# Palletizing robot arm, 250 kg

**Who and why**
- For a supplier to packaging-line builders, who set the arm into their own cells. Their customers still stack cartons by hand.
- The product is a four-axis palletizing robot arm on its floor plate, with a removable vacuum gripper.

**What it must do**
- Carry 250 kg, gripper included, at a reach of 3.15 m, and keep the load level.
- Fill pallets on any side, to 1.5 m above the floor and up to 2.5 m from its centre.
- Set cartons of 320 × 330 × 250 mm and up to 30 kg lengthwise or crosswise.
- Turn at 85°/s or more on the main axes, and 210°/s at the tool.

**Fit**
- Floor area: 1.5 × 1.2 m at most, over plugs.
- Mass: 2,200 kg at most, with floor plate and gripper.
- Tool flange: ISO 9409-1, 160 mm circle, eleven M12, 12 mm dowel hole, 100 mm recess.
- Supply: 400 V from a separate cabinet, 3 kW on average; 24 V and air at 6 bar from the cell.

**Safety and upkeep**
- The load stays up when power fails, and one person can free each axis.
- No drive fault may carry an axis more than 5° past its range.
- Position is kept for a year without mains.
- The hall is dusty. No oil may reach the goods, and oil is changed with the gripper on.
- A replacement arm goes onto the old floor fixings.

**Making and cost**
- 800 a year.
- Works cost: €30,000 at most, without cabinet.
- The maker is an iron foundry with a machine shop. It has no boring mill, and its boring bar reaches 150 mm.

## Design

**Keeping 250 kg level at 3.15 m**

The load is the first number: 250 × 9.81 = 2,450 N, far out. I compare two arms. In a serial arm each joint has its own drive. A main motor and reducer weigh about 90 kg, and at an elbow 1.28 m out they add 90 × 9.81 × 1.28 = 1.1 kN m to the shoulder. The wrist would also need a drive to hold the load level. In a parallel arm both big drives sit at the shoulder, and rods do the rest. I take the parallel arm.

The links are 1,280 mm to the elbow and 1,350 mm to the wrist. The shoulder stands 300 mm ahead of the swing axis, and the tool 260 mm ahead of the wrist. I keep the two arms at least 20° from lying in line, so the wrist gets at most 2,590 mm from the shoulder and the reach is 300 + 2,590 + 260 = 3,150 mm.

A 500 mm crank on the shoulder axis moves the upper arm's tail through a parallel rod. At 20° from in line its lever is 500 × sin 20° = 171 mm. Axis 3 needs about 4,200 N m, of which the payload is 2,450 × 1.35 = 3,310, so the rod carries up to 25 kN standing and 12,000 / 0.171 = 70 kN at the drive's peak. The rod is a cast I-section, 60 mm thick.

Two more parallelograms, with 450 mm cranks, keep the tool level. The payload turns the wrist with 2,450 × 0.26 = 640 N m, or about 800 with the wrist's own weight. I set the upper crank at 40° so that its rod stays 20° from dead line at both ends of travel, and the lower one at 158° for 26°. At a standstill the worst rod force is then 800 / (0.45 × sin 20°) = 5.2 kN. A 38 × 4 mm tube buckles at about 70 kN over 1,350 mm.

**The shoulder and its spring**

Axis 2 needs about 8,200 N m with the arm leaning fully forward. The reducer that suits axis 3 is rated at 4,900. A larger one would be one more type to buy. A counterweight 0.5 m behind the shoulder would need 3,300 / (9.81 × 0.5) = 670 kg, and the arm would weigh 2.4 t against the 2.2 t allowed. So a spring balancer runs from the frame to the elbow axis.

It holds two nested springs, 63 N/mm together, and its stroke is 264 mm. It pulls 2 kN with the arm upright and 18.7 kN at 85° of lean, where its lever is 286 mm: 5.3 kN m. The hardest place is therefore the middle. At 50° gravity asks 6.3 kN m and the spring gives 1.9, which leaves 4.4. That is within the rating, by a tenth, with springs at their nominal rate; each pair's force has to be checked before it is welded in.

Both shoulder reducers are then alike, at a ratio of 192.75. All three main motors are alike too: 32 N m rated, 80 N m peak, 3,300 rpm at most. At 95°/s they run at 3,050 rpm. The two shoulder drives are held to 12,000 N m, under the reducers' 12,250. Each 45 N m brake holds 45 × 192.75 = 8.7 kN m, only 6% over the 8.2 that axis 2 is estimated to ask if the springs break. Whether it then stays up isn't shown: the brake's least torque, hot and worn, has to come from its maker, and under 43 N m a stronger brake is needed.

Axis 1 has a hollow reducer, so that the cables can rise through it. The loaded arm has about 4,600 kg m² at full reach, and 11,000 N m brings it to 95°/s in 0.7 s. At the tool a ratio of 81 gives 240°/s at 3,240 rpm.

**Castings for a short boring bar**

Base, frame, both arms, crank, parallel rod, triangular link and wrist housing are sand-cast in ductile iron. Welded boxes would avoid patterns, but 800 a year pays for patterns, and the foundry is in the house. Cores give hollow, tapering arms: the lower one 260 mm wide with 14 mm walls, the upper one 144 mm with 10 mm. The lower arm's foot has to be open for the crank's bearing shaft, so its walls grow to 34 mm there to carry the swing's twist.

The frame's reducer seats lie 524 mm apart, and the boring bar reaches 150. Such seats are bored under size from two sides, then ground in one holding to a position of 0.06 mm. Whether the shop has a grinder that reaches both is still to be asked. Small holes, mostly Ø5.5, take the screws that hold the castings on the machine's table.

At elbow and wrist, two taper roller bearings sit on journals that slide in from each side. A tie bolt or rod clamps journals, bearing rings and a spacer into one shaft. The spacer's ground length sets the preload, so nobody has to set it by feel.

**Stops**

Polyurethane blocks meet ramps in the frame 2° past the range of axes 2 and 3. At peak torque each takes 12,000 / 0.224 = 54 kN: 16 MPa over the block's section, and about 22 where the ramp covers only part of it. Two more keep the arms from folding or lying in line.

On axis 1 a fixed stop would cost part of the turn. Instead, a pin leans 16° either way in a hardened socket and leaves the full ±180°. The peak puts 11,000 / 0.328 = 34 kN on it, about 750 MPa in its 40 mm neck, against the 1,000 at which this steel yields when tempered hard. The pin's drawing must call for that, as the usual temper yields at about 650 in a 50 mm bar. A crash at speed bends the pin, and it is renewed.

**Cables, air and the gripper**

Half a turn each way twists the 0.5 m rise in axis 1 by 360° a metre. Only loose fine-stranded wires, the air hose and two thin torsion cables pass there; jackets begin at the frame's clamp. From there the harness runs inside both arms.

A rotary union at the tool would allow endless turning, at a price. I use a conduit loop on a swivel and limit the tool to half a turn, −100° to +80°. A plain carton looks the same after half a turn, so that covers every position.

The gripper's thirty foam cells have 46,200 mm² in all and hold 2,770 N at 0.6 bar. At full reach and speed the swing pulls a carton outward at 1.66² × 3.15 = 8.7 m/s². At a friction of 0.5, 30 kg then asks 30 × (9.8 + 8.7 / 0.5) = 820 N, and somewhat more while the arm speeds up. The ejector's supply valve is normally open, so the carton stays on when the 24 V fails.

**Assembly and service**

The frame lies upside down while the axis 1 reducer and the base are bolted on. Turned over, it goes onto a round and a diamond pin in the floor plate. Lower arm and crank are hoisted in as one, and the shoulder reducers enter from outside. Then come the upper arm, the parallel rod, the wrist, the levelling linkage and the balancer, which two jack screws hold compressed while it slides onto its pins. The harness and the bench-tested gripper follow, and the covers are last.

Wrist oil drains through the hollow reducer and out at the tool flange's rim. The balancer is welded shut and is replaced whole.

**Against the brief**

- 250 kg at 3.15 m: met at a standstill, as both shoulder drives stay under their rated 4,900 N m. The margin on axis 2 is thin, so its heating in a fast cycle is to be tested.
- Level load: met, by the linkage: its rods are as long as their arms, between equal cranks.
- Pallets: met. At 2.5 m a carton's underside clears 1.69 m, and the swing is ±180°.
- Cartons both ways, 30 kg: met by calculation; grip on real card is to be tested.
- Speeds: met, 95 and 240°/s against 85 and 210.
- Floor area: met, about 1.34 × 1.05 m against 1.5 × 1.2.
- Mass: met, at an estimated 1,840 kg against 2,200.
- Tool flange: met, with eleven M12 and the 12 mm dowel hole on 160 mm, and a 100 mm recess.
- Supply: 400 V, 24 V and 6 bar met; the 3 kW average is to be tested.
- Power failure: brakes hold every axis, but the carton stays up only while the cell's air lasts: missed. The compressor stops with the mains, and the carton then falls: an air tank with a non-return valve must feed the ejector until the carton is set down. Its size has to be worked out from the air that the ejector uses on real card and the time that one person takes to set the carton down. The model that follows has neither this tank nor the battery and the safety controller below, and the arm can't go on sale without all three.
- Freeing an axis: met with the mains on, missed without. Each axis has a release button, which needs 24 V from the cabinet. With the mains alone behind it, no axis could be freed in a power failure, so the cabinet must get a 24 V battery of 7 Ah, which isn't in the model yet. A brake takes about 1 A, and half the charge keeps one open for 3.5 / 1 = 3.5 hours. The battery must feed only the buttons, through the service key, so every brake stays on until its button is pressed. Axes 2 and 3 can sink under load once freed; how one person props them first has to be worked out.
- Drive faults: axes 1 to 3 stop within an estimated 4 to 5° at the drives' peak torque; that and a crash at full speed are to be tested. Missed on axis 1 at full speed: to stop 4,600 × 1.66² / 2 = 6.3 kJ within 5° takes over 70 kN m, and the pin yields at about 15. Missed on axes 2 and 3 at full speed too: peak torque alone uses up the 4 to 5°, and the moving payload adds at least 250 × (1.28 × 1.66)² / 2 = 560 J. Missed on axis 4: only the controller limits it, and beyond about half a turn either way the conduit winds round the wrist. The conduit is a wear part in any case. On all four axes, a safety controller apart from the drives must cut the power and drop the brake in time, which slows them near the ends of their range. Axis 1's brake holds 45 × 191.35 = 8.6 kN m, and alone it needs 6.3 / 8.6 = 0.73 rad, or 42°, to stop the loaded arm from full speed. The speed allowed at each angle therefore has to be worked out for every axis, with the brake's delay and heat. Whether 5° then holds is to be tested, first on axis 4, which has no stop to catch it.
- Position for a year: to be tested. At an estimated 0.2 mA, 3.6 Ah lasts 18,000 hours.
- Dust and oil: seals and O-rings close every oil room; to be tested. Oil change with the gripper on: met.
- Replacement on the old fixings: met, as plate and pins stay.
- Cost: not costed, so €30,000 isn't shown; castings, bought units and hours have to be priced before release. Iron castings, identical motors and reducers at the shoulder, and the plain conduit serve it.

design.py (build123d, millimetres) builds the pieces and their assembly, and ends with product, the parts list, where each made piece names the folder of its shop programs. Its other words: bodies: what moves as one, the first standing still; joins: how the copies of a body hold; joints: a tree, each at 0 in the pose drawn; loops: pins that close a linkage; couples: gears, screws, belts and cables; followers: pushed along until they touch; springs: their two ends; order: each copy with the way it comes from, and how far; show: about six seconds of the product at work; stands: false if it is held, hung or bolted down; mounted: what a wall, door or bench holds; pushed: stays until it is moved on; bends: pressed aside as the other moves; yearly: how many are made in a year; spec: the ratings, loads, sizes and flows of such a product; drives: what moves each axis; tools: tool points with their payload; unit: two parts of one bought reducer or screw; harnesses: wires and cables with their ends, holds and runs, cut to length; tolerances: datums, sizes and fits that matter, by piece. Part 1 of 5:

FILE: design.py
"""Four-axis palletizing robot with a parallel arm: 250 kg at 3.15 m, on its floor plate, with a vacuum gripper."""

import functools
import math
from bisect import bisect
from typing import NamedTuple

from build123d import *


# Each link has x forward, y to the left and z up, with its origin on its own axis.

# ---------------------------------------------------------------- axes and links
SWING, LEAN, DROP, TWIST = -104, 8.5, 64.4, 12  # axes 1 to 4 as drawn
SWING_RANGE, LEAN_RANGE, DROP_RANGE, TWIST_RANGE = (-180, 180), (-42, 85), (-20, 120), (-300, 300)
HOSE_RANGE = (-100, 80)  # the controller's working range for axis 4 while this gripper's conduit is fitted: half a turn, for every layer pattern
SHOULDER_X, SHOULDER_Z = 300, 814.5
LOWER_L, UPPER_L, CRANK_L = 1280, 1350, 500
TOOL_X, TOOL_Z = 260, -247
LEVEL_R, LEVEL_REAR, LEVEL_FRONT = 450, 158, 40  # the levelling cranks and their angles
BALANCER_X, BALANCER_Y, BALANCER_Z = 30, 270, 285  # lower pin, from the shoulder
PLATE_D, PLATE_T, PLATE_SEAT = 1050, 25, 23  # floor plate

# ---------------------------------------------------------------- foundry and machine shop
DRAFT, STOCK, LEAD = 2, 4, 1  # mould draft, machining stock, lead-in chamfer
BREAK, RUN_OUT = 0.5, 0.3  # chamfer on a cut edge that a hand meets; the cutter passes so far below it
GROUND_ZONE = 0.06  # the zone in which a ground seat lies
SNUG = 0.025  # interference of a bearing ring: N7 in a housing, m5 on a shaft
DOWEL_TIGHT = 0.015  # a dowel is so much larger than its reamed hole
PITCH = {3: 0.5, 4: 0.7, 5: 0.8, 6: 1, 8: 1.25, 10: 1.5, 12: 1.75, 16: 2, 20: 2.5, 24: 3, 13.157: 1.337, 20.955: 1.814}
CLEAR = {3: 3.4, 4: 4.5, 5: 5.5, 6: 6.6, 8: 9, 10: 11, 12: 13.5, 16: 17.5, 20: 22, 24: 30}
SUNK_HEAD = 2.24  # ISO 10642, in diameters
G_QUARTER, G_HALF = 13.157, 20.955  # ISO 228 pipe threads
POINT = math.tan(math.radians(31)) / 2  # length of a drill's point, in diameters

# ---------------------------------------------------------------- base
FOOT_R, FOOT_SEAT, FOOT_ANGLES = 400, 94, [a + 90 * k for k in range(4) for a in (37.5, 52.5)]
SOLE_AT, SOLE_R, SOLE_H = 370, 130, 8  # the base stands on four soles
GUIDE_PIN_D, GUIDE_PIN_H, GUIDE_SHANK, DIAMOND_LAND = 20, 23, (16, 20), 4  # a round pin locates it, and a diamond pin clocks it
NECK_R, NECK_Z, NECK_T, BASE_WALL = 200, 235, 40, 18
BOX_REAR, BOX_FRONT, BOX_Y, BOX_LOW, BOX_TOP, BOX_RECESS, BOX_FLOOR = -715, -470, 375, 45, 235, 20, 12
PANEL_X = BOX_REAR + BOX_RECESS
PANEL_SCREWS = [(y, z) for y in (-340, -115, 115, 340) for z in (60, 200)]
LID_X, LID_SIZE = -582, (190, 700)
LID_SCREWS = [(x, y) for x in (-83, 83) for y in (-338, 0, 338)]
BOTTOM_R, BOTTOM_Z = 318, 12  # bottom plate's screws and seat
STOP_R, STOP_SEAT, STOP_D, STOP_H, STOP_COLLAR = 328, 125, 40, 208, 42
# The stop pin leans over until its foot lies along both cones of a hardened socket; the cross pin is loose in both, and only keeps them in.
# The drive's peak stresses the pin's neck to 755 of its 1,000 MPa, and the iron round the socket to 81; a crash at speed bends the neck, and the pin is renewed.
STOP_FOOT, STOP_HEEL, STOP_TILT, CROSS_PIN = 50, 38, 16, (12, 120)  # the heel is the foot's length below the cross pin
SOCKET_D, SOCKET_L, SOCKET_WAIST, SOCKET_SUNK, STOP_BOSS = 96, 92, 52.6, 8, (140, 124)
STOP_FLOOR = STOP_SEAT - SOCKET_SUNK - SOCKET_L
STOP_PIVOT = STOP_FLOOR + SOCKET_L / 2
PIPE_D, SWING_RECESS, SWING_DRAIN_R = 130, 14, 88  # cable pipe, seat of its collar, oil way
PIPE_O_RING = 141  # under the collar, it seals the floor of the oil sump

# ---------------------------------------------------------------- frame
RING_R, RING_Z, DECK_R, DECK_LOW, DECK_Z = 275, 300, 300, 400, 470
CHEEK_IN, CHEEK_OUT, CHEEK_R, COVER_SEAT = 205, 300, 268, 305
PAD_Y, LUG_W = 345, 72  # fork-lift pads, swing stop lug
REAR_BOSS_Y, BALANCER_BOSS_Y = -345, 247
BAY_X, BAY_Z, BAY_Y, BAY_SIZE = -66, 592, 372, (230, 240)  # board bay
BAY_BACK = 282
BAY_SCREWS = [(x, z) for x in (-103, 103) for z in (-108, 0, 108)]
DAMPER_R, DAMPER_Y, DAMPER_LUG = 224, 170, 50
DAMPER_L, DAMPER_W, DAMPER_T, DAMPER_PITCH, DAMPER_PLATE = 80, 46, 40, 48, 5  # 16 MPa at the drive's peak
ARM_LUG, CRANK_LUG, OVERRUN = 42, 115, 2  # where the dampers sit; degrees from the range's end to the stop
LEAST_OPENING, ARM_STOP_R = 20, 270  # the arms stay so many degrees from lying in line
# Each axis stands at zero when a gauge pin enters a reamed hole in both of its links.
ZERO_D, ZERO_R, SWING_ZERO = 10, 248, (325, 60)

# ---------------------------------------------------------------- reducers
SWING_RATIO, SHOULDER_RATIO, TOOL_RATIO = 191.35, 192.75, 81
SWING_FLANGE_Z, SWING_PILOT, SWING_CASE_R, SWING_OUT_R, SWING_SPIGOT = 345, 460, 243, 135, 200
GEAR_MODULE, PINION_TEETH, CENTRE_TEETH, GEAR_Z, GEAR_BEARING_Z = 2.5, 24, 123, 400, 428
GEAR_BEARING = (150, 190, 20)
SWING_MOTOR_R, SWING_MOTOR_ANGLE, SWING_MOTOR_Z = GEAR_MODULE * (PINION_TEETH + CENTRE_TEETH) / 2, 113, 510
HUB_Y, HUB_R, CASE_SEAT, CASE_PILOT, CASE_BORE, CASE_R, OUT_R, OUT_SPIGOT = 190, 170, 262, 314, 376, 173, 115, 140
HUB_DOWEL, FLANGE_DOWEL = (12, 30), (8, 16)  # they clock the carriers
WRIST_SEAT, WRIST_PILOT, WRIST_CASE_R, WRIST_OUT_R, WRIST_MOTOR_Z = -165, 158, 88, 37, -105

# ---------------------------------------------------------------- gear covers and motors
COVER_R, COVER_SCREW_R, COVER_H, COVER_BOSS_R = 222, 206, 50, 122
COVER_O_RING = 384
COVER_PORTS = [(164, 90), (164, 153), (164, 270)]  # filler, level and drain
MOTOR_W, MOTOR_L, MOTOR_PILOT, MOTOR_SCREW_R, MOTOR_CAP_H = 180, 228, 114.3, 100, 32
WRIST_MOTOR_W, WRIST_MOTOR_L, WRIST_MOTOR_PILOT, WRIST_MOTOR_SCREW_R, WRIST_CAP_H = 124, 148, 95, 70, 22
CAP_GAP = 1.6  # a motor cover squeezes its 2 mm gasket to this

# ---------------------------------------------------------------- arms
LOWER_WALL, FOOT_WALL, UPPER_WALL = 14, 34, 10
FORK_IN, FORK_OUT, KEEL_Y, BEAM_Y, ARM_Y = 92, 150, 85, 72, 130
FOOT_RIGHT, FOOT_GAP, STUB_BOSS_Y = -105, (-75, 95), -45
STUB_FACE, STUB_NUT_Y, STUB_NUT_SEAT = FOOT_RIGHT - 2, STUB_BOSS_Y - STOCK, 107  # the crank shaft's collar and its ring nut clamp the boss between them
TAIL_IN, TAIL_OUT, TAIL_R, TAIL_PIN, TAIL_LOCK_R = 36, 72, 62, 50, 33
ELBOW_JOURNAL, ELBOW_SHOULDER, WRIST_JOURNAL, WRIST_SHOULDER, STUB_D = 80, 52, 50, 42, 80
EAR_IN, EAR_OUT, EAR_BOSS, WRIST_NUT_Y = 76, 116, 130, 110
LINK_IN, LINK_OUT, LINK_FRONT_Y = -172, -285, -162
LINK_SHOULDERS = (-204, -238)
PIVOT_D, PIVOT_SEAT, PIVOT_COLLAR, EYE_BORE, EYE_W = 40, 30, 4, 68, 38
LOWER_CLAMPS = [(100, 480, 90), (70, 780, 90)]  # x, z and heading of the cable clamps
UPPER_CLAMPS = [(360, 188, -5), (1140, 52, -12)]
CLAMP_PITCH, TRUNK_PITCH = 40, 56  # screws of the small and the large harness clamps
WRIST_CLIPS, WRIST_CLIP_Z = [(112, 25), (112, -25)], -140
BRACKET_SEAT, BRACKET_POST = (335, 175), (50, 30, 3)  # the hose bracket stands on a box tube
BRACKET_SCREWS = [(BRACKET_SEAT[0] + x, BRACKET_SEAT[1]) for x in (-14, 14)]

# z, rear, front, half width, corner radius, crown
LOWER_ROWS = [(70, -30, 238, ARM_Y, 38, 20), (300, -22, 234, ARM_Y, 38, 22), (500, -21, 222, ARM_Y, 38, 22), (800, -30, 194, ARM_Y, 38, 20),
              (950, -39, 170, ARM_Y, 36, 16), (1100, -51, 134, 146, 30, 10), (1200, -58, 103, 146, 24, 7), (1280, -60, 66, 146, 22, 5)]
# z, wall: the box is open at its foot, where thick walls carry the swing's twist to the hub
LOWER_WALLS = [(LOWER_ROWS[0][0], FOOT_WALL), (240, FOOT_WALL), (450, LOWER_WALL), (LOWER_L, LOWER_WALL)]
# x, underside, top, half width, corner radius, crown
UPPER_ROWS = [(-335, 80, 150, BEAM_Y, 24, 3), (-270, 80, 218, BEAM_Y, 24, 3), (-200, 80, 291, BEAM_Y, 24, 3), (-125, 80, 319, BEAM_Y, 24, 3), (0, 80, 310, BEAM_Y, 24, 3),
              (200, 75, 288, BEAM_Y, 24, 3), (400, 88, 263, BEAM_Y, 24, 3), (600, 66, 233, BEAM_Y, 24, 3), (800, 39, 196, BEAM_Y, 24, 3), (1000, 4, 151, BEAM_Y, 24, 3),
              (1200, -34, 100, BEAM_Y, 24, 3), (1350, -55, 56, BEAM_Y, 24, 3)]
GAUGE_SEAT, GAUGE_SCREWS = (-416, 0, 134), [(0, -13), (0, 13)]  # on the tail, for a spirit level
UPPER_SLOTS, SLOT_SIZE = [(85, 224, -4), (532, 170, -8)], (232, 60)

# ---------------------------------------------------------------- helpers
UP, DOWN, LEFT, RIGHT, AHEAD, BACK = Vector(0, 0, 1), Vector(0, 0, -1), Vector(0, 1, 0), Vector(0, -1, 0), Vector(1, 0, 0), Vector(-1, 0, 0)
STANDING = (Align.CENTER, Align.CENTER, Align.MIN)
HANGING = (Align.CENTER, Align.CENTER, Align.MAX)


def polar(r, angle):
    return r * math.cos(math.radians(angle)), r * math.sin(math.radians(angle))


def ring(r, count, start=0):
    return [polar(r, start + 360 * k / count) for k in range(count)]


def at_y(point, y):
    return Vector(point[0], y, point[1])


def belt(circles, less=0):
    """The face inside a line that runs anticlockwise round circles (x, y, r); a negative r is a hollow."""
    spans = []
    for (x0, y0, r0), (x1, y1, r1) in zip(circles, circles[1:] + circles[:1]):
        if len(circles) == 1:
            return Face(Wire.make_circle(r0 - less, Plane((x0, y0, 0))))
        out = Vector(*polar(1, math.degrees(math.atan2(y1 - y0, x1 - x0) - math.acos((r0 - r1) / math.hypot(x1 - x0, y1 - y0)))))
        spans.append((Vector(x0, y0) + out * (r0 - less), Vector(x1, y1) + out * (r1 - less)))
    edges = []
    for (a, b), (c, _) in zip(spans, spans[1:] + spans[:1]):
        edges += [Edge.make_line(a, b), Edge.make_tangent_arc(b, b - a, c)]
    return Face(Wire(edges))


def oblong(x0, x1, y0, y1, r):
    return [(x0 + r, y0 + r, r), (x1 - r, y0 + r, r), (x1 - r, y1 - r, r), (x0 + r, y1 - r, r)]


def centred(width, height, r):
    return oblong(-width / 2, width / 2, -height / 2, height / 2, r)


def oval(x, y, length, width, angle=0):
    dx, dy = polar((length - width) / 2, angle)
    return [(x - dx, y - dy, width / 2), (x + dx, y + dy, width / 2)]


def drawn(circles, height, edge, foot, draft, less):
    with BuildPart() as plate:
        extrude(belt(circles, less), height, taper=draft)
        if edge:
            fillet(plate.edges().group_by(Axis.Z)[-1], edge)
        if foot:
            fillet(plate.edges().group_by(Axis.Z)[0], foot)
    return plate.part.solid()


def deck(circles, z0, z1, edge=0, foot=0, draft=DRAFT, less=0):
    """A plan outline drawn with draft from z0 to z1, its edges rounded by foot and by edge."""
    solid = drawn(circles, abs(z1 - z0), edge, foot, draft, less)
    return (solid if z1 > z0 else solid.mirror(Plane.XY)).translate((0, 0, z0))


def slab(circles, y0, y1, edge=0, foot=0, draft=DRAFT, less=0):
    """A side outline (x, z) drawn with draft from y0 to y1."""
    solid = drawn(circles, abs(y1 - y0), edge, foot, draft, less).rotate(Axis.X, 90)
    return (solid if y1 < y0 else solid.mirror(Plane.XZ)).translate((0, y0, 0))


def twin(circles, half, edge=0, less=0):
    """A side outline drawn both ways from the parting at y = 0."""
    return slab(circles, 0, half, edge, less=less).fuse(slab(circles, 0, -half, edge, less=less))


def spun(*corners):
    """A section of corners (r, z) or (r, z, fillet), revolved about z."""
    with BuildPart() as body:
        with BuildSketch(Plane.XZ) as section:
            Polygon(*[c[:2] for c in corners], align=None)
            for r, z, radius in (c for c in corners if len(c) == 3):
                fillet(section.vertices().sort_by_distance((r, z, 0))[0], radius)
        revolve(axis=Axis.Z)
    return body.part.solid()


def plug(at, way, d, length):
    return Solid.make_cylinder(d / 2, length, Plane(at, z_dir=way))


def smooth(rows, count):
    """Rows at even steps, on curves through the given rows that never overshoot them."""
    rates = [[(v - u) / (b[0] - a[0]) for u, v in zip(a, b)] for a, b in zip(rows, rows[1:])]
    slopes = [rates[0], *([2 * p * q / (p + q) if p * q > 0 else 0 for p, q in zip(a, b)] for a, b in zip(rates, rates[1:])), rates[-1]]
    for i in range(count):
        s = rows[0][0] + (rows[-1][0] - rows[0][0]) * i / (count - 1)
        k = min(bisect([r[0] for r in rows], s), len(rows) - 1) - 1
        h = rows[k + 1][0] - rows[k][0]
        t = (s - rows[k][0]) / h
        yield [(1 + 2 * t) * (1 - t) ** 2 * a + t * (1 - t) ** 2 * h * p + t * t * (3 - 2 * t) * b + t * t * (t - 1) * h * q for a, b, p, q in zip(rows[k], rows[k + 1], slopes[k], slopes[k + 1])]


def beam(rows, along, deep, count, wall=0, ends=slice(None)):
    """A box beam lofted through rows; both broad faces rise to the parting at y = 0. With wall, a size or rows of sizes: the room inside."""
    wires, walls = [], [t for _, t in smooth(wall, count)] if isinstance(wall, list) else [wall] * count
    for (s, low, high, half, r, crown), less in list(zip(smooth(rows, count), walls))[ends]:
        rise = half * 0.04
        corners = [(low + r, 0, r), (low + r + rise, r - half, r), (high - r - crown, r - half, r), (high - r, 0, r), (high - r - crown, half - r, r), (low + r + rise, half - r, r)]
        wires.append(Plane(along * s, x_dir=deep, z_dir=along) * belt(corners, less).outer_wire())
    return Solid.make_loft(wires)


class Cut(NamedTuple):
    """A machined feature: its mouth lies at `at`, and the tool comes from `way`."""
    kind: str
    at: Vector
    way: Vector
    d: float
    depth: float
    void: float = 0  # diameter that the blank leaves open; of a spigot, groove or countersink, the outer diameter
    size: tuple = ()  # of a flat: along x or y, and across
    outline: tuple = ()  # of a plate or its window: a belt, as the tool sees it
    ground: bool = False


def face(at, way, d, void=0, high=STOCK + 1):
    return Cut("face", Vector(at) + way * high, way, d, high, void)


def flat(at, way, size, high=STOCK + 1):
    return Cut("flat", Vector(at) + way * high, way, 20, high, size=size)


def back_face(at, way, d):
    return Cut("back", Vector(at), way, d, STOCK)


def bore(at, way, d, depth, void=0):
    """An H7 seat with a lead-in chamfer."""
    return Cut("bore", Vector(at), way, d, depth, void)


def ground_seat(at, way, d, depth, void=0):
    """A pivot's seat that is bored small, and ground in one holding with the others on its axis"""
    return bore(at, way, d, depth, void)._replace(ground=True)


def broken_rim(at, way, d, chamfer=BREAK):
    """A chamfer round a boss."""
    return Cut("rim", Vector(at), way, d, chamfer)


def broken_lip(at, way, d):
    """A chamfer in the mouth of a round recess."""
    return Cut("lip", Vector(at), way, d, BREAK)


def broken_edge(kind, at, way, circles):
    """A chamfer along a plan or side outline: the rim of a plate or pad, or the lip of a window or recess."""
    return Cut(kind, Vector(at), way, 0, BREAK, outline=tuple(circles if way in (UP, RIGHT) else [(x, -y, r) for x, y, r in reversed(circles)]))


def drafted(r, height):
    """The diameter of a cast boss at that height."""
    return round(2 * (r - height * math.tan(math.radians(DRAFT))), 1)


class Boss(NamedTuple):
    """A round cast boss along y, from its root to its machined face."""
    at: tuple
    r: float
    root: float
    top: float

    def cast(self):
        return slab([(*self.at, self.r)], self.root, self.top + math.copysign(STOCK, self.top - self.root))

    def rim(self, origin=(0, 0, 0)):
        return broken_rim(at_y(self.at, self.top) + origin, LEFT if self.top > self.root else RIGHT, drafted(self.r, abs(self.top - self.root)), LEAD)


def hole(at, way, d, depth):
    return Cut("hole", Vector(at), way, d, depth)


def countersunk(at, way, screw, depth):
    return Cut("hole", Vector(at), way, CLEAR[screw], depth, round(SUNK_HEAD * screw, 1))


def clamping(way, depth, *mouths):
    """Holes for the screws that hold a large piece on the machine's table."""
    return [hole(at, way, CLEAR[5], depth) for at in mouths]


def tap(at, way, d, depth):
    return Cut("tap", Vector(at), way, d, depth)


def open_tap(at, way, d, depth):
    """A thread that is left open for the user; its mouth is countersunk."""
    return Cut("tap", Vector(at), way, d, depth, d + 2 * LEAD)


def oil_way(at, way, length):
    """A drilled passage, and the thread of its plug."""
    return [tap(at, way, G_QUARTER, 14), hole(at, way, 10, length)]


def facing(cut, cuts):
    """The large bores that come from the other side, on the same axis as this one."""
    return [c for c in cuts if c.kind == cut.kind == "bore" and min(c.d, cut.d) > 20 and c.way == -cut.way and (c.at - cut.at).cross(cut.way).length < 0.01]


def mouth(cut):
    return Plane(cut.at, x_dir=LEFT if abs(cut.way.X) > 0.99 else AHEAD - cut.way * cut.way.X, z_dir=cut.way)


def tap_drill(cut):
    return round(cut.d - PITCH[cut.d], 1), cut.depth + 3 * PITCH[cut.d]


@functools.cache
def cutter(kind, d, depth, void, size, outline):
    """What one cut takes away, below z = 0."""
    if size:
        return deck(oblong(-size[0] / 2, size[0] / 2, -size[1] / 2, size[1] / 2, d / 2), 0, -depth, draft=0)
    r, deep = d / 2, depth + RUN_OUT
    if outline and kind == "lip":
        return deck(outline, 0, -deep, draft=45, less=-depth)
    if outline:
        return deck(outline, 0, -deep, draft=0, less=-1).cut(deck(outline, -deep, 0, draft=45, less=-RUN_OUT))
    if kind in ("rim", "lip"):
        tip, wide = r + (RUN_OUT if kind == "rim" else -RUN_OUT), deep + RUN_OUT
        return spun((tip - wide, RUN_OUT), (tip, -deep), (tip + wide, RUN_OUT)).rotate(Axis.Z, 45)
    if kind in ("face", "back"):
        return spun((0, 0), (0, -depth), (r, -depth), (r, 0))
    if kind in ("spigot", "groove"):
        return spun((r, 0), (r, -depth), (void / 2, -depth), (void / 2, 0))
    if kind == "bore":
        return spun((0, 0), (0, -depth), (r, -depth), (r, -LEAD), (r + LEAD, 0))
    entry = [(r, r - void / 2), (void / 2 + 1, 1)] if void else [(r, 1)]
    if kind == "hole":
        return spun((0, 1), (0, -depth - POINT * d), (r, -depth), *entry)
    core, deep = tap_drill(Cut(kind, None, None, d, depth))
    return spun((0, 1), (0, -deep - POINT * core), (core / 2, -deep), (core / 2, -depth), (r, -depth), *entry)


def machine(cuts):
    """Takes the cuts out of the part that is being built."""
    for kinds in (("face", "flat", "back"), ("bore", "spigot"), ("hole", "tap", "groove"), ("rim", "lip")):
        if tools := [mouth(c) * cutter(c.kind, c.d, c.depth, c.void, c.size, c.outline) for c in cuts if c.kind in kinds]:
            add(tools, mode=Mode.SUBTRACT)


SHOULDER = Vector(SHOULDER_X, 0, SHOULDER_Z)
REAR_PIN, FRONT_PIN = polar(LEVEL_R, LEVEL_REAR), polar(LEVEL_R, LEVEL_FRONT)
SWING_MOTOR = polar(SWING_MOTOR_R, SWING_MOTOR_ANGLE)
SIDES = (RIGHT, LEFT)
SWING_CASE_SCREWS, SWING_OUT_SCREWS = ring(SWING_CASE_R, 24, 7.5), ring(SWING_OUT_R, 16, 11.25)
CASE_SCREWS, OUT_SCREWS, COVER_SCREWS = ring(CASE_R, 16), ring(OUT_R, 12, 15), ring(COVER_SCREW_R, 16, 11.25)
MOTOR_SCREWS, WRIST_MOTOR_SCREWS = ring(MOTOR_SCREW_R, 4, 45), ring(WRIST_MOTOR_SCREW_R, 4, 45)
WRIST_CASE_SCREWS, WRIST_OUT_SCREWS = ring(WRIST_CASE_R, 12, 15), ring(WRIST_OUT_R, 6, 15)
WRIST_DOWEL, DRAIN_WAY = polar(WRIST_OUT_R, 105), Vector(*polar(1, 285))  # both lie midway between screws


# ================================================================ castings
# Each has a skin (the pattern's shape, with stock), rooms (the cores' shapes) and cuts.

# ---------------------------------------------------------------- base
SKIRT = [c for k in range(4) for c in ((*polar(285, 90 * k), 100), (*polar(FOOT_R, FOOT_ANGLES[2 * k]), 50), (*polar(FOOT_R, FOOT_ANGLES[2 * k + 1]), 50))]
TUNNEL_WINDOW = oblong(-350, -275, -30, 30, 6)
SOLES, GUIDE_PINS = ring(SOLE_AT, 4, 45), ring(FOOT_R, 2, 45)
CROSS_PIN_MOUTH = Vector(0, STOP_R + STOP_BOSS[1] / 2, STOP_PIVOT)
EARTH_SEAT = Vector(-530, -280, 196)


@functools.cache
def base_skin():
    with BuildPart() as skin:
        add(deck(SKIRT, BOX_LOW, 260))
        add(spun((0, 0), (480, 0), (480, 96), (370, 104, 200), (NECK_R + 4, 172, 45), (NECK_R, NECK_Z + STOCK), (0, NECK_Z + STOCK)), mode=Mode.INTERSECT)
        fillet([e for e in skin.edges() if e.bounding_box().min.Z > 90 and math.hypot(*tuple(e @ 0.5)[:2]) > 380 and e.geom_type != GeomType.LINE and e.length < 400 and e.geom_type != GeomType.CIRCLE], 12)
        add([deck(oval(*polar(FOOT_R + 4, a), 176, 72, a + 90), FOOT_SEAT + 2, 125, draft=-30) for a in range(45, 360, 90)], mode=Mode.SUBTRACT)  # a pocket for each pair of bolts
        add(deck(SKIRT, BOX_LOW, SOLE_H))
        add([deck(SKIRT, BOX_LOW, -STOCK) & deck([(x, y, SOLE_R)], SOLE_H, -STOCK) for x, y in SOLES])
        add(deck(oblong(BOX_FRONT - 20, -250, -362, 362, 12), BOX_LOW, 92, edge=8))  # rear deck
        add(deck(oblong(BOX_FRONT - 20, -150, -150, 150, 25), BOX_LOW, 176, edge=20, draft=8))  # cable tunnel
        add(deck(oblong(BOX_REAR, BOX_FRONT, -BOX_Y + 4, BOX_Y - 4, 14), BOX_LOW, BOX_TOP + STOCK, edge=8, draft=1.2))  # connector box
        for side in (1, -1):  # side walls with lifting ears
            wall = deck(oblong(-702, -358, *sorted((side * (BOX_Y - 25), side * (BOX_Y + 2))), 8), BOX_LOW, 260, draft=1.2)
            add(wall & slab([(-710, 20, 12), (-360, 20, 12), (-404, 190, 42), (-490, 228, 18), (-710, 234, 12)], 0, side * 400, draft=0))
            add(deck(oval(*polar(250, side * 140), 150, 56, side * 140), 100, 192, edge=14, draft=7))  # ribs
        add(deck(oblong(240, 350, -30, 110, 14), 90, 150, edge=6, draft=3) & spun((0, 0), (400, 0), (400, 97), (200, 179), (0, 179)))  # seat of the zero hole
        add([deck(oval(0, STOP_R, *STOP_BOSS), BOX_LOW, z) for z in (STOP_SEAT + STOCK, SOLE_H)])
    return skin.part


def base_rooms():
    with BuildPart() as room:
        add(deck(SKIRT, -10, 200, draft=0, less=24))
        add(spun((0, -10), (480, -10), (480, 96 - BASE_WALL), (366, 104 - BASE_WALL), (NECK_R - 22, 160, 25), (NECK_R - 24, NECK_Z - NECK_T - STOCK, 8), (0, NECK_Z - NECK_T - STOCK)), mode=Mode.INTERSECT)
        add([deck([(*polar(FOOT_R, a), 37)], -20, 150, draft=0) for a in FOOT_ANGLES], mode=Mode.SUBTRACT)  # bolt bosses
        add([deck([(x, y, 28)], -20, 36, draft=0) for x, y in GUIDE_PINS], mode=Mode.SUBTRACT)
        for x, y in ring(BOTTOM_R + 22, 4, 18):  # lugs for the bottom plate
            add(deck([(x, y, 36)], BOTTOM_Z - STOCK, 36, draft=0), mode=Mode.SUBTRACT)
        add(deck([(0, STOP_R, 76)], STOP_FLOOR - 10, 150, draft=0), mode=Mode.SUBTRACT)
        add(deck([(0, 0, PIPE_D / 2 - STOCK)], 150, 250, draft=0))
        add(deck(oblong(BOX_FRONT - 40, -160, -112, 112, 20), BOX_LOW + 14, 160, edge=12, foot=12, draft=0))
        add(deck(oblong(PANEL_X + 18, BOX_FRONT - 18, -BOX_Y + 22, BOX_Y - 22, 14), BOX_LOW + BOX_FLOOR, BOX_TOP - 16, edge=8, foot=8, draft=0))
        add(deck(oblong(LID_X - 70, LID_X + 70, -325, 325, 20), 205, 260, draft=0))  # hatch
        add(deck(oval(EARTH_SEAT.X + 26, EARTH_SEAT.Y, 80, 28), EARTH_SEAT.Z - 24, EARTH_SEAT.Z + STOCK, draft=0), mode=Mode.SUBTRACT)  # earth lug
        add(deck(TUNNEL_WINDOW, 150, 190, draft=0))
        add(Plane.YZ * deck(oblong(-325, 325, 71, 189, 15), BOX_REAR - 10, PANEL_X + 30, draft=0))  # connector window
        add(Plane.YZ * deck(oblong(-353, 353, 20, 214, 11), BOX_REAR - 10, PANEL_X, draft=0))  # recess
    return [room.part, *[plug((*polar(FOOT_R, a), -10), UP, CLEAR[24], 125) for a in FOOT_ANGLES], plug((0, STOP_R, STOP_FLOOR - 1), UP, SOCKET_D - 2 * STOCK, 130)]


SWING_DRAIN = oil_way((NECK_R + 1, 0, NECK_Z - SWING_RECESS + 3), AHEAD, NECK_R - SWING_DRAIN_R - 6)
BASE_CUTS = [
    face((0, 0, NECK_Z), UP, 2 * NECK_R + 8, void=PIPE_D - 2 * STOCK),
    bore((0, 0, NECK_Z), UP, SWING_SPIGOT, SWING_RECESS, void=PIPE_D - 2 * STOCK), bore((0, 0, NECK_Z - SWING_RECESS), UP, PIPE_D, NECK_T - SWING_RECESS + 1, void=PIPE_D - 2 * STOCK),
    Cut("groove", Vector(0, 0, NECK_Z - SWING_RECESS), UP, PIPE_O_RING, 2.7, PIPE_O_RING + 10),
    *[hole((x, y, NECK_Z), UP, CLEAR[16], NECK_T + 2) for x, y in SWING_OUT_SCREWS],
    *[face((*polar(FOOT_R, a), FOOT_SEAT), UP, 56, void=CLEAR[24], high=18) for a in FOOT_ANGLES],
    flat((LID_X, 0, BOX_TOP), UP, (LID_SIZE[0] + 4, LID_SIZE[1] + 4)), *[tap((LID_X + x, y, BOX_TOP), UP, 6, 19) for x, y in LID_SCREWS],
    face((0, STOP_R, STOP_SEAT), UP, STOP_BOSS[0], void=SOCKET_D - 2 * STOCK, high=30), bore((0, STOP_R, STOP_SEAT), UP, SOCKET_D, STOP_SEAT - STOP_FLOOR, void=SOCKET_D - 2 * STOCK), *SWING_DRAIN,
    face(EARTH_SEAT, UP, 32), tap(EARTH_SEAT, UP, 6, 14), face((*SWING_ZERO, 119), UP, 28, high=15), bore((*SWING_ZERO, 119), UP, ZERO_D, 12),
    *[bore((x, y, 0), DOWN, GUIDE_PIN_D, GUIDE_PIN_H + 1) for x, y in GUIDE_PINS],
    face((0, 0, 0), DOWN, 910, void=640), face((0, 0, BOTTOM_Z), DOWN, 2 * BOTTOM_R + 30, void=590),
    face((0, 0, NECK_Z - NECK_T), DOWN, 2 * SWING_OUT_R + 40, void=PIPE_D - 2 * STOCK),
    *[tap((x, y, BOTTOM_Z), DOWN, 6, 14) for x, y in ring(BOTTOM_R, 4, 18)],
    *[tap((PANEL_X, y, z), BACK, 6, 12) for y, z in PANEL_SCREWS],
    broken_rim((0, 0, NECK_Z), UP, drafted(NECK_R, -2 * STOCK), LEAD),
]
BASE_HOLD = clamping(UP, 50, (-430, 280, 92), (-430, -280, 92), (*polar(FOOT_R, -45), FOOT_SEAT + 2))  # on the rear deck and the floor of a bolt pocket
BASE_CLAMP = Vector(-535, 0, BOX_LOW)  # under the hatch
BASE_JIG = [*[cut for way in SIDES for cut in (hole(way * BOX_Y + (-404, 0, 190), way, 25, 24), tap(BASE_CLAMP + way * TRUNK_PITCH / 2, DOWN, 6, BOX_FLOOR + 3))],
            bore(CROSS_PIN_MOUTH, LEFT, CROSS_PIN[0], CROSS_PIN[1] + 3)]


def make_base():
    with BuildPart() as base:
        add(base_skin())
        add(base_rooms(), mode=Mode.SUBTRACT)
        machine(BASE_CUTS + BASE_JIG + BASE_HOLD)
    return base.part


# ---------------------------------------------------------------- frame; side outlines from the shoulder
RIGHT_CHEEK = [(85, -357, 45), (0, 0, CHEEK_R), (-398, 186, 60), (*REAR_PIN, 62), (-485, -170, -200), (-245, -362, 40)]
LEFT_CHEEK = [(85, -357, 45), (15, -15, 250), (-245, -362, 40)]
BALANCER_LUG = [(-110, 150, 30), (170, 130, 30), (125, 250, 28), (BALANCER_X, BALANCER_Z - 6, 44), (-70, 262, 22)]
BALANCER_LUG_Y = 196
LIFTING_HOLE = SHOULDER + (105, BALANCER_LUG_Y + 30, 256)
TOOLING_LUGS = [(-60, 268), (-300, 256)]  # x and root height; upside down, the casting stands on them
WINDOW_AT, WINDOW_SIZE, POCKET_Y = (-25, -272), (92, 52), CHEEK_OUT - 24
CABLE_WINDOW = oval(*WINDOW_AT, *WINDOW_SIZE)
FRAME_CLAMPS = [Vector(185, 0, 486), Vector(105, 135, 486)]  # seats of the harness clamps
BAY_ENTRY, BAY_WAY, BAY_ENTRY_D = Vector(62, 254, 540), Vector(*polar(1, 135)), 36  # the cables' way into the bay
REAR_BOSS, BALANCER_BOSS = SHOULDER + at_y(REAR_PIN, REAR_BOSS_Y), SHOULDER + (BALANCER_X, BALANCER_BOSS_Y, BALANCER_Z)

COVER_BOSSES = {side: Boss((0, 0), COVER_R + 5, side * (CHEEK_OUT - 22), side * COVER_SEAT) for side in (1, -1)}
PIN_BOSSES = [Boss(REAR_PIN, 45, 36 - CHEEK_OUT, REAR_BOSS_Y), Boss((BALANCER_X, BALANCER_Z), 36, 215, BALANCER_BOSS_Y)]
PAD_FACE = oblong(-145, 145, DECK_LOW, DECK_LOW + 40, 8)
BAY_RIM = oblong(BAY_X - BAY_SIZE[0] / 2, BAY_X + BAY_SIZE[0] / 2, DECK_Z - 22, BAY_Z + BAY_SIZE[1] / 2, 14)


def stop_lug(angle, sense, side):
    """The ramp that a damper meets when its own lug stands at that angle; sense 1 is anticlockwise."""
    near, top, root = DAMPER_LUG / 2 + DAMPER_T + 4, DAMPER_Y - DAMPER_W / 2 + 7, CHEEK_OUT - 20
    corners = [(side * y, sense * along, 4) for y, along in ((top, near), (root, near), (root, near + 70), (top, near + 24))][::side * sense]
    return (Plane.YZ * deck(corners, DAMPER_R - DAMPER_L / 2, DAMPER_R + DAMPER_L / 2, edge=3, foot=3, draft=0)).rotate(Axis.Y, -angle)


def stop_lugs():
    """Each is rooted in its cheek, and cut back to the cheek's outline."""
    within = {1: slab(LEFT_CHEEK, 0, CHEEK_OUT - 21, draft=0, less=6).fuse(slab(BALANCER_LUG, 0, BALANCER_LUG_Y + 20, draft=0, less=7)), -1: slab(RIGHT_CHEEK, 0, 21 - CHEEK_OUT, draft=0, less=6)}
    return [stop_lug(lug - end + sense * OVERRUN, sense, side) & within[side] for lug, ends, side in ((ARM_LUG, LEAN_RANGE, 1), (CRANK_LUG, DROP_RANGE, -1)) for end, sense in zip(ends, (1, -1))]


def cheek(outline, side, seat):
    with BuildPart() as wall:
        add(slab(outline, side * CHEEK_IN, side * CHEEK_OUT, edge=30, foot=6))
        pocket = slab(outline, side * (CHEEK_IN - 5), side * POCKET_Y, edge=8, less=24)
        kept = [slab(part, 0, side * 400, draft=0) for part in (seat, oblong(-400, 300, -500, -348, 5), oval(*polar(235, 16), 180, 58, 16))]
        add(pocket.cut(*kept), mode=Mode.SUBTRACT)
        add(COVER_BOSSES[side].cast())
    return wall.part


@functools.cache
def frame_skin():
    with BuildPart() as skin:
        add(spun((0, RING_Z), (RING_R - 2, RING_Z), (RING_R, RING_Z + 2), (RING_R, DECK_LOW), (DECK_R - 4, DECK_LOW), (DECK_R, DECK_LOW + 4), (DECK_R, DECK_Z, 22), (0, DECK_Z)))
        with PolarLocations(0, 24):  # bosses for extra swing stops
            add(deck(oblong(RING_R - 12, RING_R + 12, -17, 17, 5), RING_Z + 8, DECK_LOW + 10, draft=0))
        add(deck(oblong(-182, 182, 2 - PAD_Y, PAD_Y - 2, 30), DECK_LOW - 8, DECK_Z - 6, edge=12, foot=6, draft=0))  # fork-lift pads
        add(slab(PAD_FACE, -PAD_Y - STOCK, PAD_Y + STOCK, draft=0))
        add(deck(oblong(-LUG_W / 2, LUG_W / 2, 1 - PAD_Y, -RING_R + 8, 3), RING_Z, DECK_LOW, foot=2, draft=0))  # swing stop lug
        add(deck(oblong(-92, 92, -92, 92, 22), DECK_Z - 20, SWING_MOTOR_Z + STOCK).translate(SWING_MOTOR).cut(plug((0, 0, 0), UP, PIPE_D + 42, 600)))
        add(deck([(0, 0, PIPE_D / 2 + 18)], DECK_Z - 10, DECK_Z + STOCK))
        add([deck(oblong(-15, 15, -half, half, 10), -26, STOCK).rotate(Axis.Z, turn).translate(at) for at, turn, half in zip(FRAME_CLAMPS, (0, 90), (37, 29))])
        add(slab(BAY_RIM, BAY_BACK, BAY_Y + STOCK, foot=6, draft=1.2, less=-2))
        with Locations(SHOULDER):
            add(cheek(RIGHT_CHEEK, -1, [(0, 0, 196)]))
            add(cheek(LEFT_CHEEK, 1, [(0, 0, 196), (-60, 75, 196)]))
            add(slab([(-150, -372, 24), (82, -356, 40), (140, -300, 10), (70, -305, -42)], -CHEEK_IN - 30, CHEEK_IN + 30, draft=0))  # front floor and lip
            add(slab(BALANCER_LUG, BALANCER_LUG_Y, BALANCER_LUG_Y + 30, edge=6, foot=6))
            add([boss.cast() for boss in PIN_BOSSES])
            add(slab(oblong(-283, -243, -208, -162, 8), -CHEEK_OUT + 22, -CHEEK_OUT - 6, edge=3))
            add(stop_lugs())
            add([slab(oval(*polar(ZERO_R - 8, lug), 46, 30, lug), side * (CHEEK_IN + 1), side * (CHEEK_OUT + 1), draft=1.2) for lug, side in ((ARM_LUG, 1), (CRANK_LUG, -1))])  # bosses of the zero holes
            add([slab(oblong(x - 15, x + 15, 235, BALANCER_Z + 37.7, 3), -268, -248, draft=0) for x, _ in TOOLING_LUGS])
        add(plug(BAY_ENTRY, BAY_WAY, BAY_ENTRY_D + 18, 72))
    return skin.part


def frame_rooms():
    rooms = [spun((0, RING_Z - 20), (RING_R - 12, RING_Z - 20), (RING_R - 12, SWING_FLANGE_Z - STOCK), (SWING_PILOT / 2 - STOCK, SWING_FLANGE_Z - STOCK),
                  (SWING_PILOT / 2 - STOCK, 388), (249, 388), (255, 394), (256, 414), (278, 424), (278, DECK_Z - 30), (272, DECK_Z - 24), (120, DECK_Z - 24),
                  (110, GEAR_BEARING_Z - STOCK), (0, GEAR_BEARING_Z - STOCK)),
             deck(oblong(-158, 158, 44 - PAD_Y, PAD_Y - 44, 20), 412, DECK_Z - 27, draft=0).cut(plug((0, 0, 410), UP, GEAR_BEARING[1] + 70, 40)),  # it spares the boss of the centre gear's bearing
             plug((0, 0, 410), UP, PIPE_D + 6, 70), plug((0, 0, 410), UP, GEAR_BEARING[1] - 2 * STOCK, 36), plug((*SWING_MOTOR, 430), UP, 100, 92),
             slab(oblong(BAY_X - 92, BAY_X + 92, BAY_Z - 97, BAY_Z + 97, 14), BAY_Y + 10, BAY_BACK + 10, edge=8, draft=0),
             plug(BAY_ENTRY, BAY_WAY, BAY_ENTRY_D, 85), plug(BAY_ENTRY, -BAY_WAY, BAY_ENTRY_D + 10, 35)]
    for way in SIDES:
        rooms += [plug(SHOULDER + way * (CHEEK_IN - 10), way, CASE_PILOT + 6, 50), plug(SHOULDER + way * (CHEEK_IN - 10), way, CASE_PILOT + 40, 26), plug(SHOULDER + way * CHEEK_IN, way, CASE_PILOT - 2 * STOCK, 80),
                  plug(SHOULDER + way * (CASE_SEAT + STOCK), way, CASE_BORE - 2 * STOCK, 50), slab(CABLE_WINDOW, way.Y * 240, way.Y * 320, draft=0).translate(SHOULDER),
                  Solid.make_torus(42, 21, Plane(SHOULDER + at_y(polar(294, 16), way.Y * 290), z_dir=at_y(polar(1, 106), 0)))]  # lifting eye
    return rooms + [slab([(*REAR_PIN, 26)], -CHEEK_IN, -CHEEK_OUT).translate(SHOULDER)]


SWING_FILLER = oil_way((-190, -110, DECK_Z), UP, 27)
FRAME_CUTS = [
    face((0, 0, SWING_FLANGE_Z), DOWN, 2 * RING_R - 26, void=SWING_PILOT - 2 * STOCK), bore((0, 0, SWING_FLANGE_Z), DOWN, SWING_PILOT, 15, void=SWING_PILOT - 2 * STOCK),
    *[tap((x, y, SWING_FLANGE_Z), DOWN, 12, 28) for x, y in SWING_CASE_SCREWS], *SWING_FILLER,
    face((0, 0, GEAR_BEARING_Z), DOWN, 226, void=GEAR_BEARING[1] - 2 * STOCK), face((0, 0, GEAR_BEARING_Z + GEAR_BEARING[2] + 2), DOWN, 180, void=PIPE_D + 6),
    bore((0, 0, GEAR_BEARING_Z), DOWN, GEAR_BEARING[1] - SNUG, GEAR_BEARING[2], void=GEAR_BEARING[1] - 2 * STOCK),
    face((0, 0, DECK_Z), UP, PIPE_D + 39, void=PIPE_D + 6), bore((0, 0, DECK_Z), UP, PIPE_D + 30, 14, void=PIPE_D + 6),
    flat((*SWING_MOTOR, SWING_MOTOR_Z), UP, (182, 182)), bore((*SWING_MOTOR, SWING_MOTOR_Z), UP, MOTOR_PILOT, 12, void=100),
    *[tap((SWING_MOTOR[0] + x, SWING_MOTOR[1] + y, SWING_MOTOR_Z), UP, 12, 26) for x, y in MOTOR_SCREWS],
    flat(FRAME_CLAMPS[0], UP, (34, 78)), flat(FRAME_CLAMPS[1], UP, (62, 34)), *[tap(at + pitch * s / 2, UP, 6, 16) for at, pitch in zip(FRAME_CLAMPS, (LEFT * TRUNK_PITCH, AHEAD * CLAMP_PITCH)) for s in (1, -1)],
    bore((*SWING_ZERO, DECK_Z - 2), UP, ZERO_D, 52), *[bore(SHOULDER + at_y(polar(ZERO_R, lug), way.Y * (CHEEK_OUT + 1)), way, ZERO_D, 108) for lug, way in ((ARM_LUG, LEFT), (CRANK_LUG, RIGHT))],
    *[cut for way in SIDES for cut in (
        face(SHOULDER + way * COVER_SEAT, way, 2 * COVER_R + 14, void=CASE_BORE - 2 * STOCK),
        face(SHOULDER + way * CASE_SEAT, way, CASE_BORE - 20, void=CASE_PILOT - 2 * STOCK),
        ground_seat(SHOULDER + way * COVER_SEAT, way, CASE_BORE, COVER_SEAT - CASE_SEAT, void=CASE_BORE - 2 * STOCK),
        ground_seat(SHOULDER + way * CASE_SEAT, way, CASE_PILOT, 19, void=CASE_PILOT - 2 * STOCK),
        *[tap(SHOULDER + at_y(p, way.Y * CASE_SEAT), way, 12, 26) for p in CASE_SCREWS],
        *[tap(SHOULDER + at_y(p, way.Y * COVER_SEAT), way, 10, 20) for p in COVER_SCREWS],
        flat(way * PAD_Y + (0, 0, DECK_LOW + 20), way, (300, 46)), *[open_tap(way * PAD_Y + (x, 0, DECK_LOW + 20), way, 20, 24) for x in (-97, 97)])],
    *[flat(SHOULDER + (x, -247, z + 34), RIGHT, (52, 68), high=22) for x, z in TOOLING_LUGS],
    face(REAR_BOSS, RIGHT, 92), bore(REAR_BOSS, RIGHT, PIVOT_D, PIVOT_SEAT + 2), hole(REAR_BOSS + LEFT * (PIVOT_SEAT + 2), RIGHT, CLEAR[12], 15),
    open_tap(SHOULDER + (-263, -CHEEK_OUT - 6, -185), RIGHT, 12, 18),
    face(BALANCER_BOSS, LEFT, 76), bore(BALANCER_BOSS, LEFT, PIVOT_D, PIVOT_SEAT + 2), hole(BALANCER_BOSS + RIGHT * (PIVOT_SEAT + 2), LEFT, CLEAR[12], 21), hole(LIFTING_HOLE, LEFT, 18, 32),
    flat((BAY_X, BAY_Y, BAY_Z - 12), LEFT, (BAY_SIZE[0] + 8, BAY_SIZE[1] + 32)), *[tap((BAY_X + x, BAY_Y, BAY_Z + z), LEFT, 6, 14) for x, z in BAY_SCREWS],
    *[boss.rim(SHOULDER) for boss in (*COVER_BOSSES.values(), *PIN_BOSSES)], *[broken_edge("rim", way * PAD_Y, way, PAD_FACE) for way in SIDES], broken_edge("rim", LEFT * BAY_Y, LEFT, BAY_RIM),
]
BAY_HOLD = clamping(LEFT, 12, *[(-135, BAY_BACK + 10, z) for z in range(540, 661, 30)])  # plugged afterwards
FRAME_HOLD = clamping(UP, 54, *[(365, y, DECK_Z) for y in range(-141, 142, 47)]) + BAY_HOLD
FRAME_JIG = [open_tap((*polar(RING_R + 12, a), RING_Z + 38), Vector(*polar(1, a)), 12, 14) for a in range(0, 360, 15) if a != 270]


def make_frame():
    with BuildPart() as frame:
        add(frame_skin())
        add(frame_rooms(), mode=Mode.SUBTRACT)
        machine(FRAME_CUTS + FRAME_JIG + FRAME_HOLD)
    return frame.part


# ---------------------------------------------------------------- gear cover: z out of the cheek, y up
COVER_RIM, COVER_DISH = 18, 34
COVER_WALL = 20  # the dish is thick enough to feed the rim from the risers on the motor face


@functools.cache
def gear_cover_skin():
    with BuildPart() as skin:
        add(spun((0, COVER_H + STOCK), (0, 20), (112, 20), (130, COVER_DISH - COVER_WALL), (177, COVER_DISH - COVER_WALL, 3),
                 (178, -8 - STOCK), (CASE_BORE / 2 + STOCK, -8 - STOCK), (CASE_BORE / 2 + STOCK + 1, -STOCK), (COVER_R, -STOCK),
                 (COVER_R - 1, COVER_RIM + 3, 4), (196, COVER_RIM + 3, 4), (188, COVER_DISH + 2, 12), (COVER_BOSS_R + 1, COVER_DISH + 4, 4), (COVER_BOSS_R, COVER_H + STOCK)))
    return skin.part

def gear_cover_rooms():
    return [spun((0, 10), (42, 10), (38, 60), (0, 60))]


GEAR_COVER_CUTS = [
    Cut("spigot", Vector(0, 0, -8), DOWN, CASE_BORE - 0.06, 8, 2 * COVER_R + 4), face((0, 0, -8), DOWN, CASE_BORE + 14, void=350),
    Cut("groove", Vector(), DOWN, COVER_O_RING, 2.7, COVER_O_RING + 10),
    face((0, 0, COVER_H), UP, 2 * COVER_BOSS_R + 6, void=76), bore((0, 0, COVER_H), UP, MOTOR_PILOT, 12, void=76),
    *[tap((x, y, COVER_H), UP, 12, 19) for x, y in MOTOR_SCREWS],
    *[face((x, y, COVER_RIM), UP, 22, high=12) for x, y in COVER_SCREWS], *[hole((x, y, COVER_RIM), UP, CLEAR[10], COVER_RIM + 1) for x, y in COVER_SCREWS],
    *[face((*polar(r, a), COVER_DISH), UP, 32, high=6) for r, a in COVER_PORTS], *[tap((*polar(r, a), COVER_DISH), UP, G_HALF, COVER_WALL + 5) for r, a in COVER_PORTS],
    broken_rim((0, 0, -8), DOWN, CASE_BORE, chamfer=LEAD), broken_rim((0, 0, COVER_H), UP, drafted(COVER_BOSS_R, -2 * STOCK), chamfer=LEAD),
]


def make_gear_cover():
    with BuildPart() as cover:
        add(gear_cover_skin())
        add(gear_cover_rooms(), mode=Mode.SUBTRACT)
        machine(GEAR_COVER_CUTS)
    return cover.part


# ---------------------------------------------------------------- lower arm: z from the shoulder to the elbow
DAMPER_SCREWS = [(s * DAMPER_PITCH / 2, 0) for s in (1, -1)]
LUG_Y, FORK_R = HUB_Y - 1, 76


def damper_lug(angle, y0, y1):
    return slab(oblong(HUB_R - 20, DAMPER_R + DAMPER_L / 2 + 2, -DAMPER_LUG / 2, DAMPER_LUG / 2, 4), y0, y1, edge=2, draft=0).rotate(Axis.Y, -angle)


def damper_seats(angle, y):
    """Both flanks of a lug."""
    return [Plane(at_y(polar(DAMPER_R, angle), y) + way * DAMPER_LUG / 2, x_dir=at_y(polar(1, angle), 0), z_dir=way) for way in (at_y(polar(1, angle + turn), 0) for turn in (90, -90))]


def back_seat(z, sense, y, clear, across=None):
    """A seat on the arm's back, for the link that turns about z; that link's face lies so far clear of its centre line."""
    angle = sense * (90 + LEAST_OPENING - OVERRUN)
    along, way = at_y(polar(1, angle), 0), at_y(polar(1, angle + sense * 90), 0)
    return Plane(Vector(0, y, z) + along * ARM_STOP_R - way * (clear + DAMPER_T), x_dir=across or along, z_dir=way)


def damper_taps(seats):
    return [tap(seat.from_local_coords(p), seat.z_dir, 8, 18) for seat in seats for p in DAMPER_SCREWS]


def hub_pins(lug, way):
    """The zero hole in the lug, and the hole for the carrier's dowel."""
    return [bore(at_y(polar(ZERO_R, lug), way.Y * LUG_Y), way, ZERO_D, 12), bore(way * HUB_Y + UP * OUT_R, way, HUB_DOWEL[0], HUB_DOWEL[1] / 2)]


ARM_SEATS = damper_seats(ARM_LUG, DAMPER_Y) + [back_seat(0, 1, -62, 7), back_seat(LOWER_L, -1, 0, -8, LEFT)]  # the last two meet the crank and the upper arm's tail
CRANK_SEATS = damper_seats(CRANK_LUG, -DAMPER_Y)


def crank_relief(more=0):
    """The lower arm's right side steps in round the crank."""
    return spun((0, -FOOT_RIGHT - more), (240 + more / 3, -FOOT_RIGHT - more, 60), (330 + more / 3, 142 - more), (330 + more / 3, 200), (0, 200)).rotate(Axis.X, 90)


@functools.cache
def lower_arm_skin():
    with BuildPart() as skin:
        add(beam(LOWER_ROWS, UP, AHEAD, 22))
        add(slab([(0, 0, 85), (165, 130, 62), (58, 230, 52)], 0, -136))  # its rear edge clears the crank's neck with the damper squeezed
        add(slab([(0, 0, 188), (155, 125, 70), (45, 200, 55)], 0, 136, edge=5))
        add(crank_relief(), mode=Mode.SUBTRACT)
        add(slab([(0, 0, HUB_R)], 120, HUB_Y + STOCK))
        add(slab([(0, 0, 62)], -90, STUB_FACE - STOCK))
        add(damper_lug(ARM_LUG, 120, LUG_Y))
        add([seat * deck(oblong(-DAMPER_L / 2, DAMPER_L / 2, -DAMPER_W / 2, DAMPER_W / 2, 4), 0, -60, draft=-4) for seat in ARM_SEATS[2:]])
        add(slab([(-68, 1066, 4), (-30, 1060, 4), (-44, 1122, 4)], 96, 124, edge=3))  # seat for a spirit level
        add(twin([(0, LOWER_L, FORK_R)], FORK_OUT + STOCK))
    return skin.part


def lower_arm_rooms():
    foot = slab([(-250, -250, 20), (300, -250, 20), (300, 88, 20), (150, 128, -20), (60, 190, 40), (-250, 210, 20)], *FOOT_GAP, edge=18, foot=18, draft=0)
    fork = slab([(-150, 1100, 20), (0, 1110, -40), (190, 1020, 20), (190, 1400, 20), (-150, 1400, 20)], -FORK_IN, FORK_IN, edge=14, foot=14, draft=0)
    ear = Plane.YZ * deck([(FORK_OUT, 1020, 2), (FORK_OUT, 1300, 2), (FORK_IN - 16, 1300, 2), (FORK_IN - 16, 1180, 2)], -200, 300, draft=0)  # the side walls thicken evenly into the ears
    hollow = beam(LOWER_ROWS, UP, AHEAD, 22, LOWER_WALLS, slice(0, 20)).cut(crank_relief(FOOT_WALL), ear, ear.mirror(Plane.XZ), slab(oblong(-200, 300, 0, 92, 5), -200, 200, draft=0))
    windows = [Plane.YZ * deck(oval(0, z, 200, 96, 90), -80, 10, draft=0) for z in (470, 780)]
    return [foot.cut(slab([(0, 0, 68)], -90, STUB_BOSS_Y, edge=6)), slab([(0, 0, 142)], FOOT_GAP[1] - 25, 140, edge=14), hollow, fork, *windows,
            plug((0, -FORK_OUT - 10, LOWER_L), LEFT, ELBOW_JOURNAL - 10, 2 * FORK_OUT + 20), plug((0, -120, 0), LEFT, STUB_D - 10, 80)]


def clamp_holes(clamps, y, depth):
    return [hole(at_y((x, z), y) + at_y(polar(s * CLAMP_PITCH / 2, heading + 90), 0), LEFT, CLEAR[6], depth) for x, z, heading in clamps for s in (1, -1)]


LOWER_ARM_CUTS = [
    face((0, HUB_Y, 0), LEFT, 2 * HUB_R + 4), ground_seat((0, HUB_Y, 0), LEFT, OUT_SPIGOT, 8), *[tap(at_y(p, HUB_Y), LEFT, 16, 36) for p in OUT_SCREWS],
    face((0, STUB_FACE, 0), RIGHT, 128, void=STUB_D - 10), ground_seat((0, STUB_FACE, 0), RIGHT, STUB_D, STUB_BOSS_Y - STUB_FACE + 1, void=STUB_D - 10),
    back_face((0, STUB_NUT_Y, 0), RIGHT, STUB_NUT_SEAT),
    *[cut for way in SIDES for cut in (face(way * FORK_OUT + (0, 0, LOWER_L), way, 148, void=ELBOW_JOURNAL - 10),
                                       ground_seat(way * FORK_OUT + (0, 0, LOWER_L), way, ELBOW_JOURNAL, FORK_OUT - FORK_IN + 2, void=ELBOW_JOURNAL - 10))],
    *clamp_holes(LOWER_CLAMPS, ARM_Y, LOWER_WALL + 2), *[broken_rim(way * FORK_OUT + (0, 0, LOWER_L), way, drafted(FORK_R, FORK_OUT), LEAD) for way in SIDES],
]
LOWER_ARM_HOLD = [cut for way in SIDES for cut in clamping(way, 66, way * 136 + (176, 0, 85), way * 146 + (0, 0, 1185), way * 146 + (55, 0, 1185))]
LOWER_ARM_JIG = damper_taps(ARM_SEATS) + hub_pins(ARM_LUG, LEFT)


def make_lower_arm():
    with BuildPart() as arm:
        add(lower_arm_skin())
        for room in lower_arm_rooms():
            add(room, mode=Mode.SUBTRACT)
        machine(LOWER_ARM_CUTS + LOWER_ARM_JIG + LOWER_ARM_HOLD)
    return arm.part


# ---------------------------------------------------------------- crank: its pin lies behind the shoulder
CRANK_IN, TAIL_BOSS_R = -112, 49
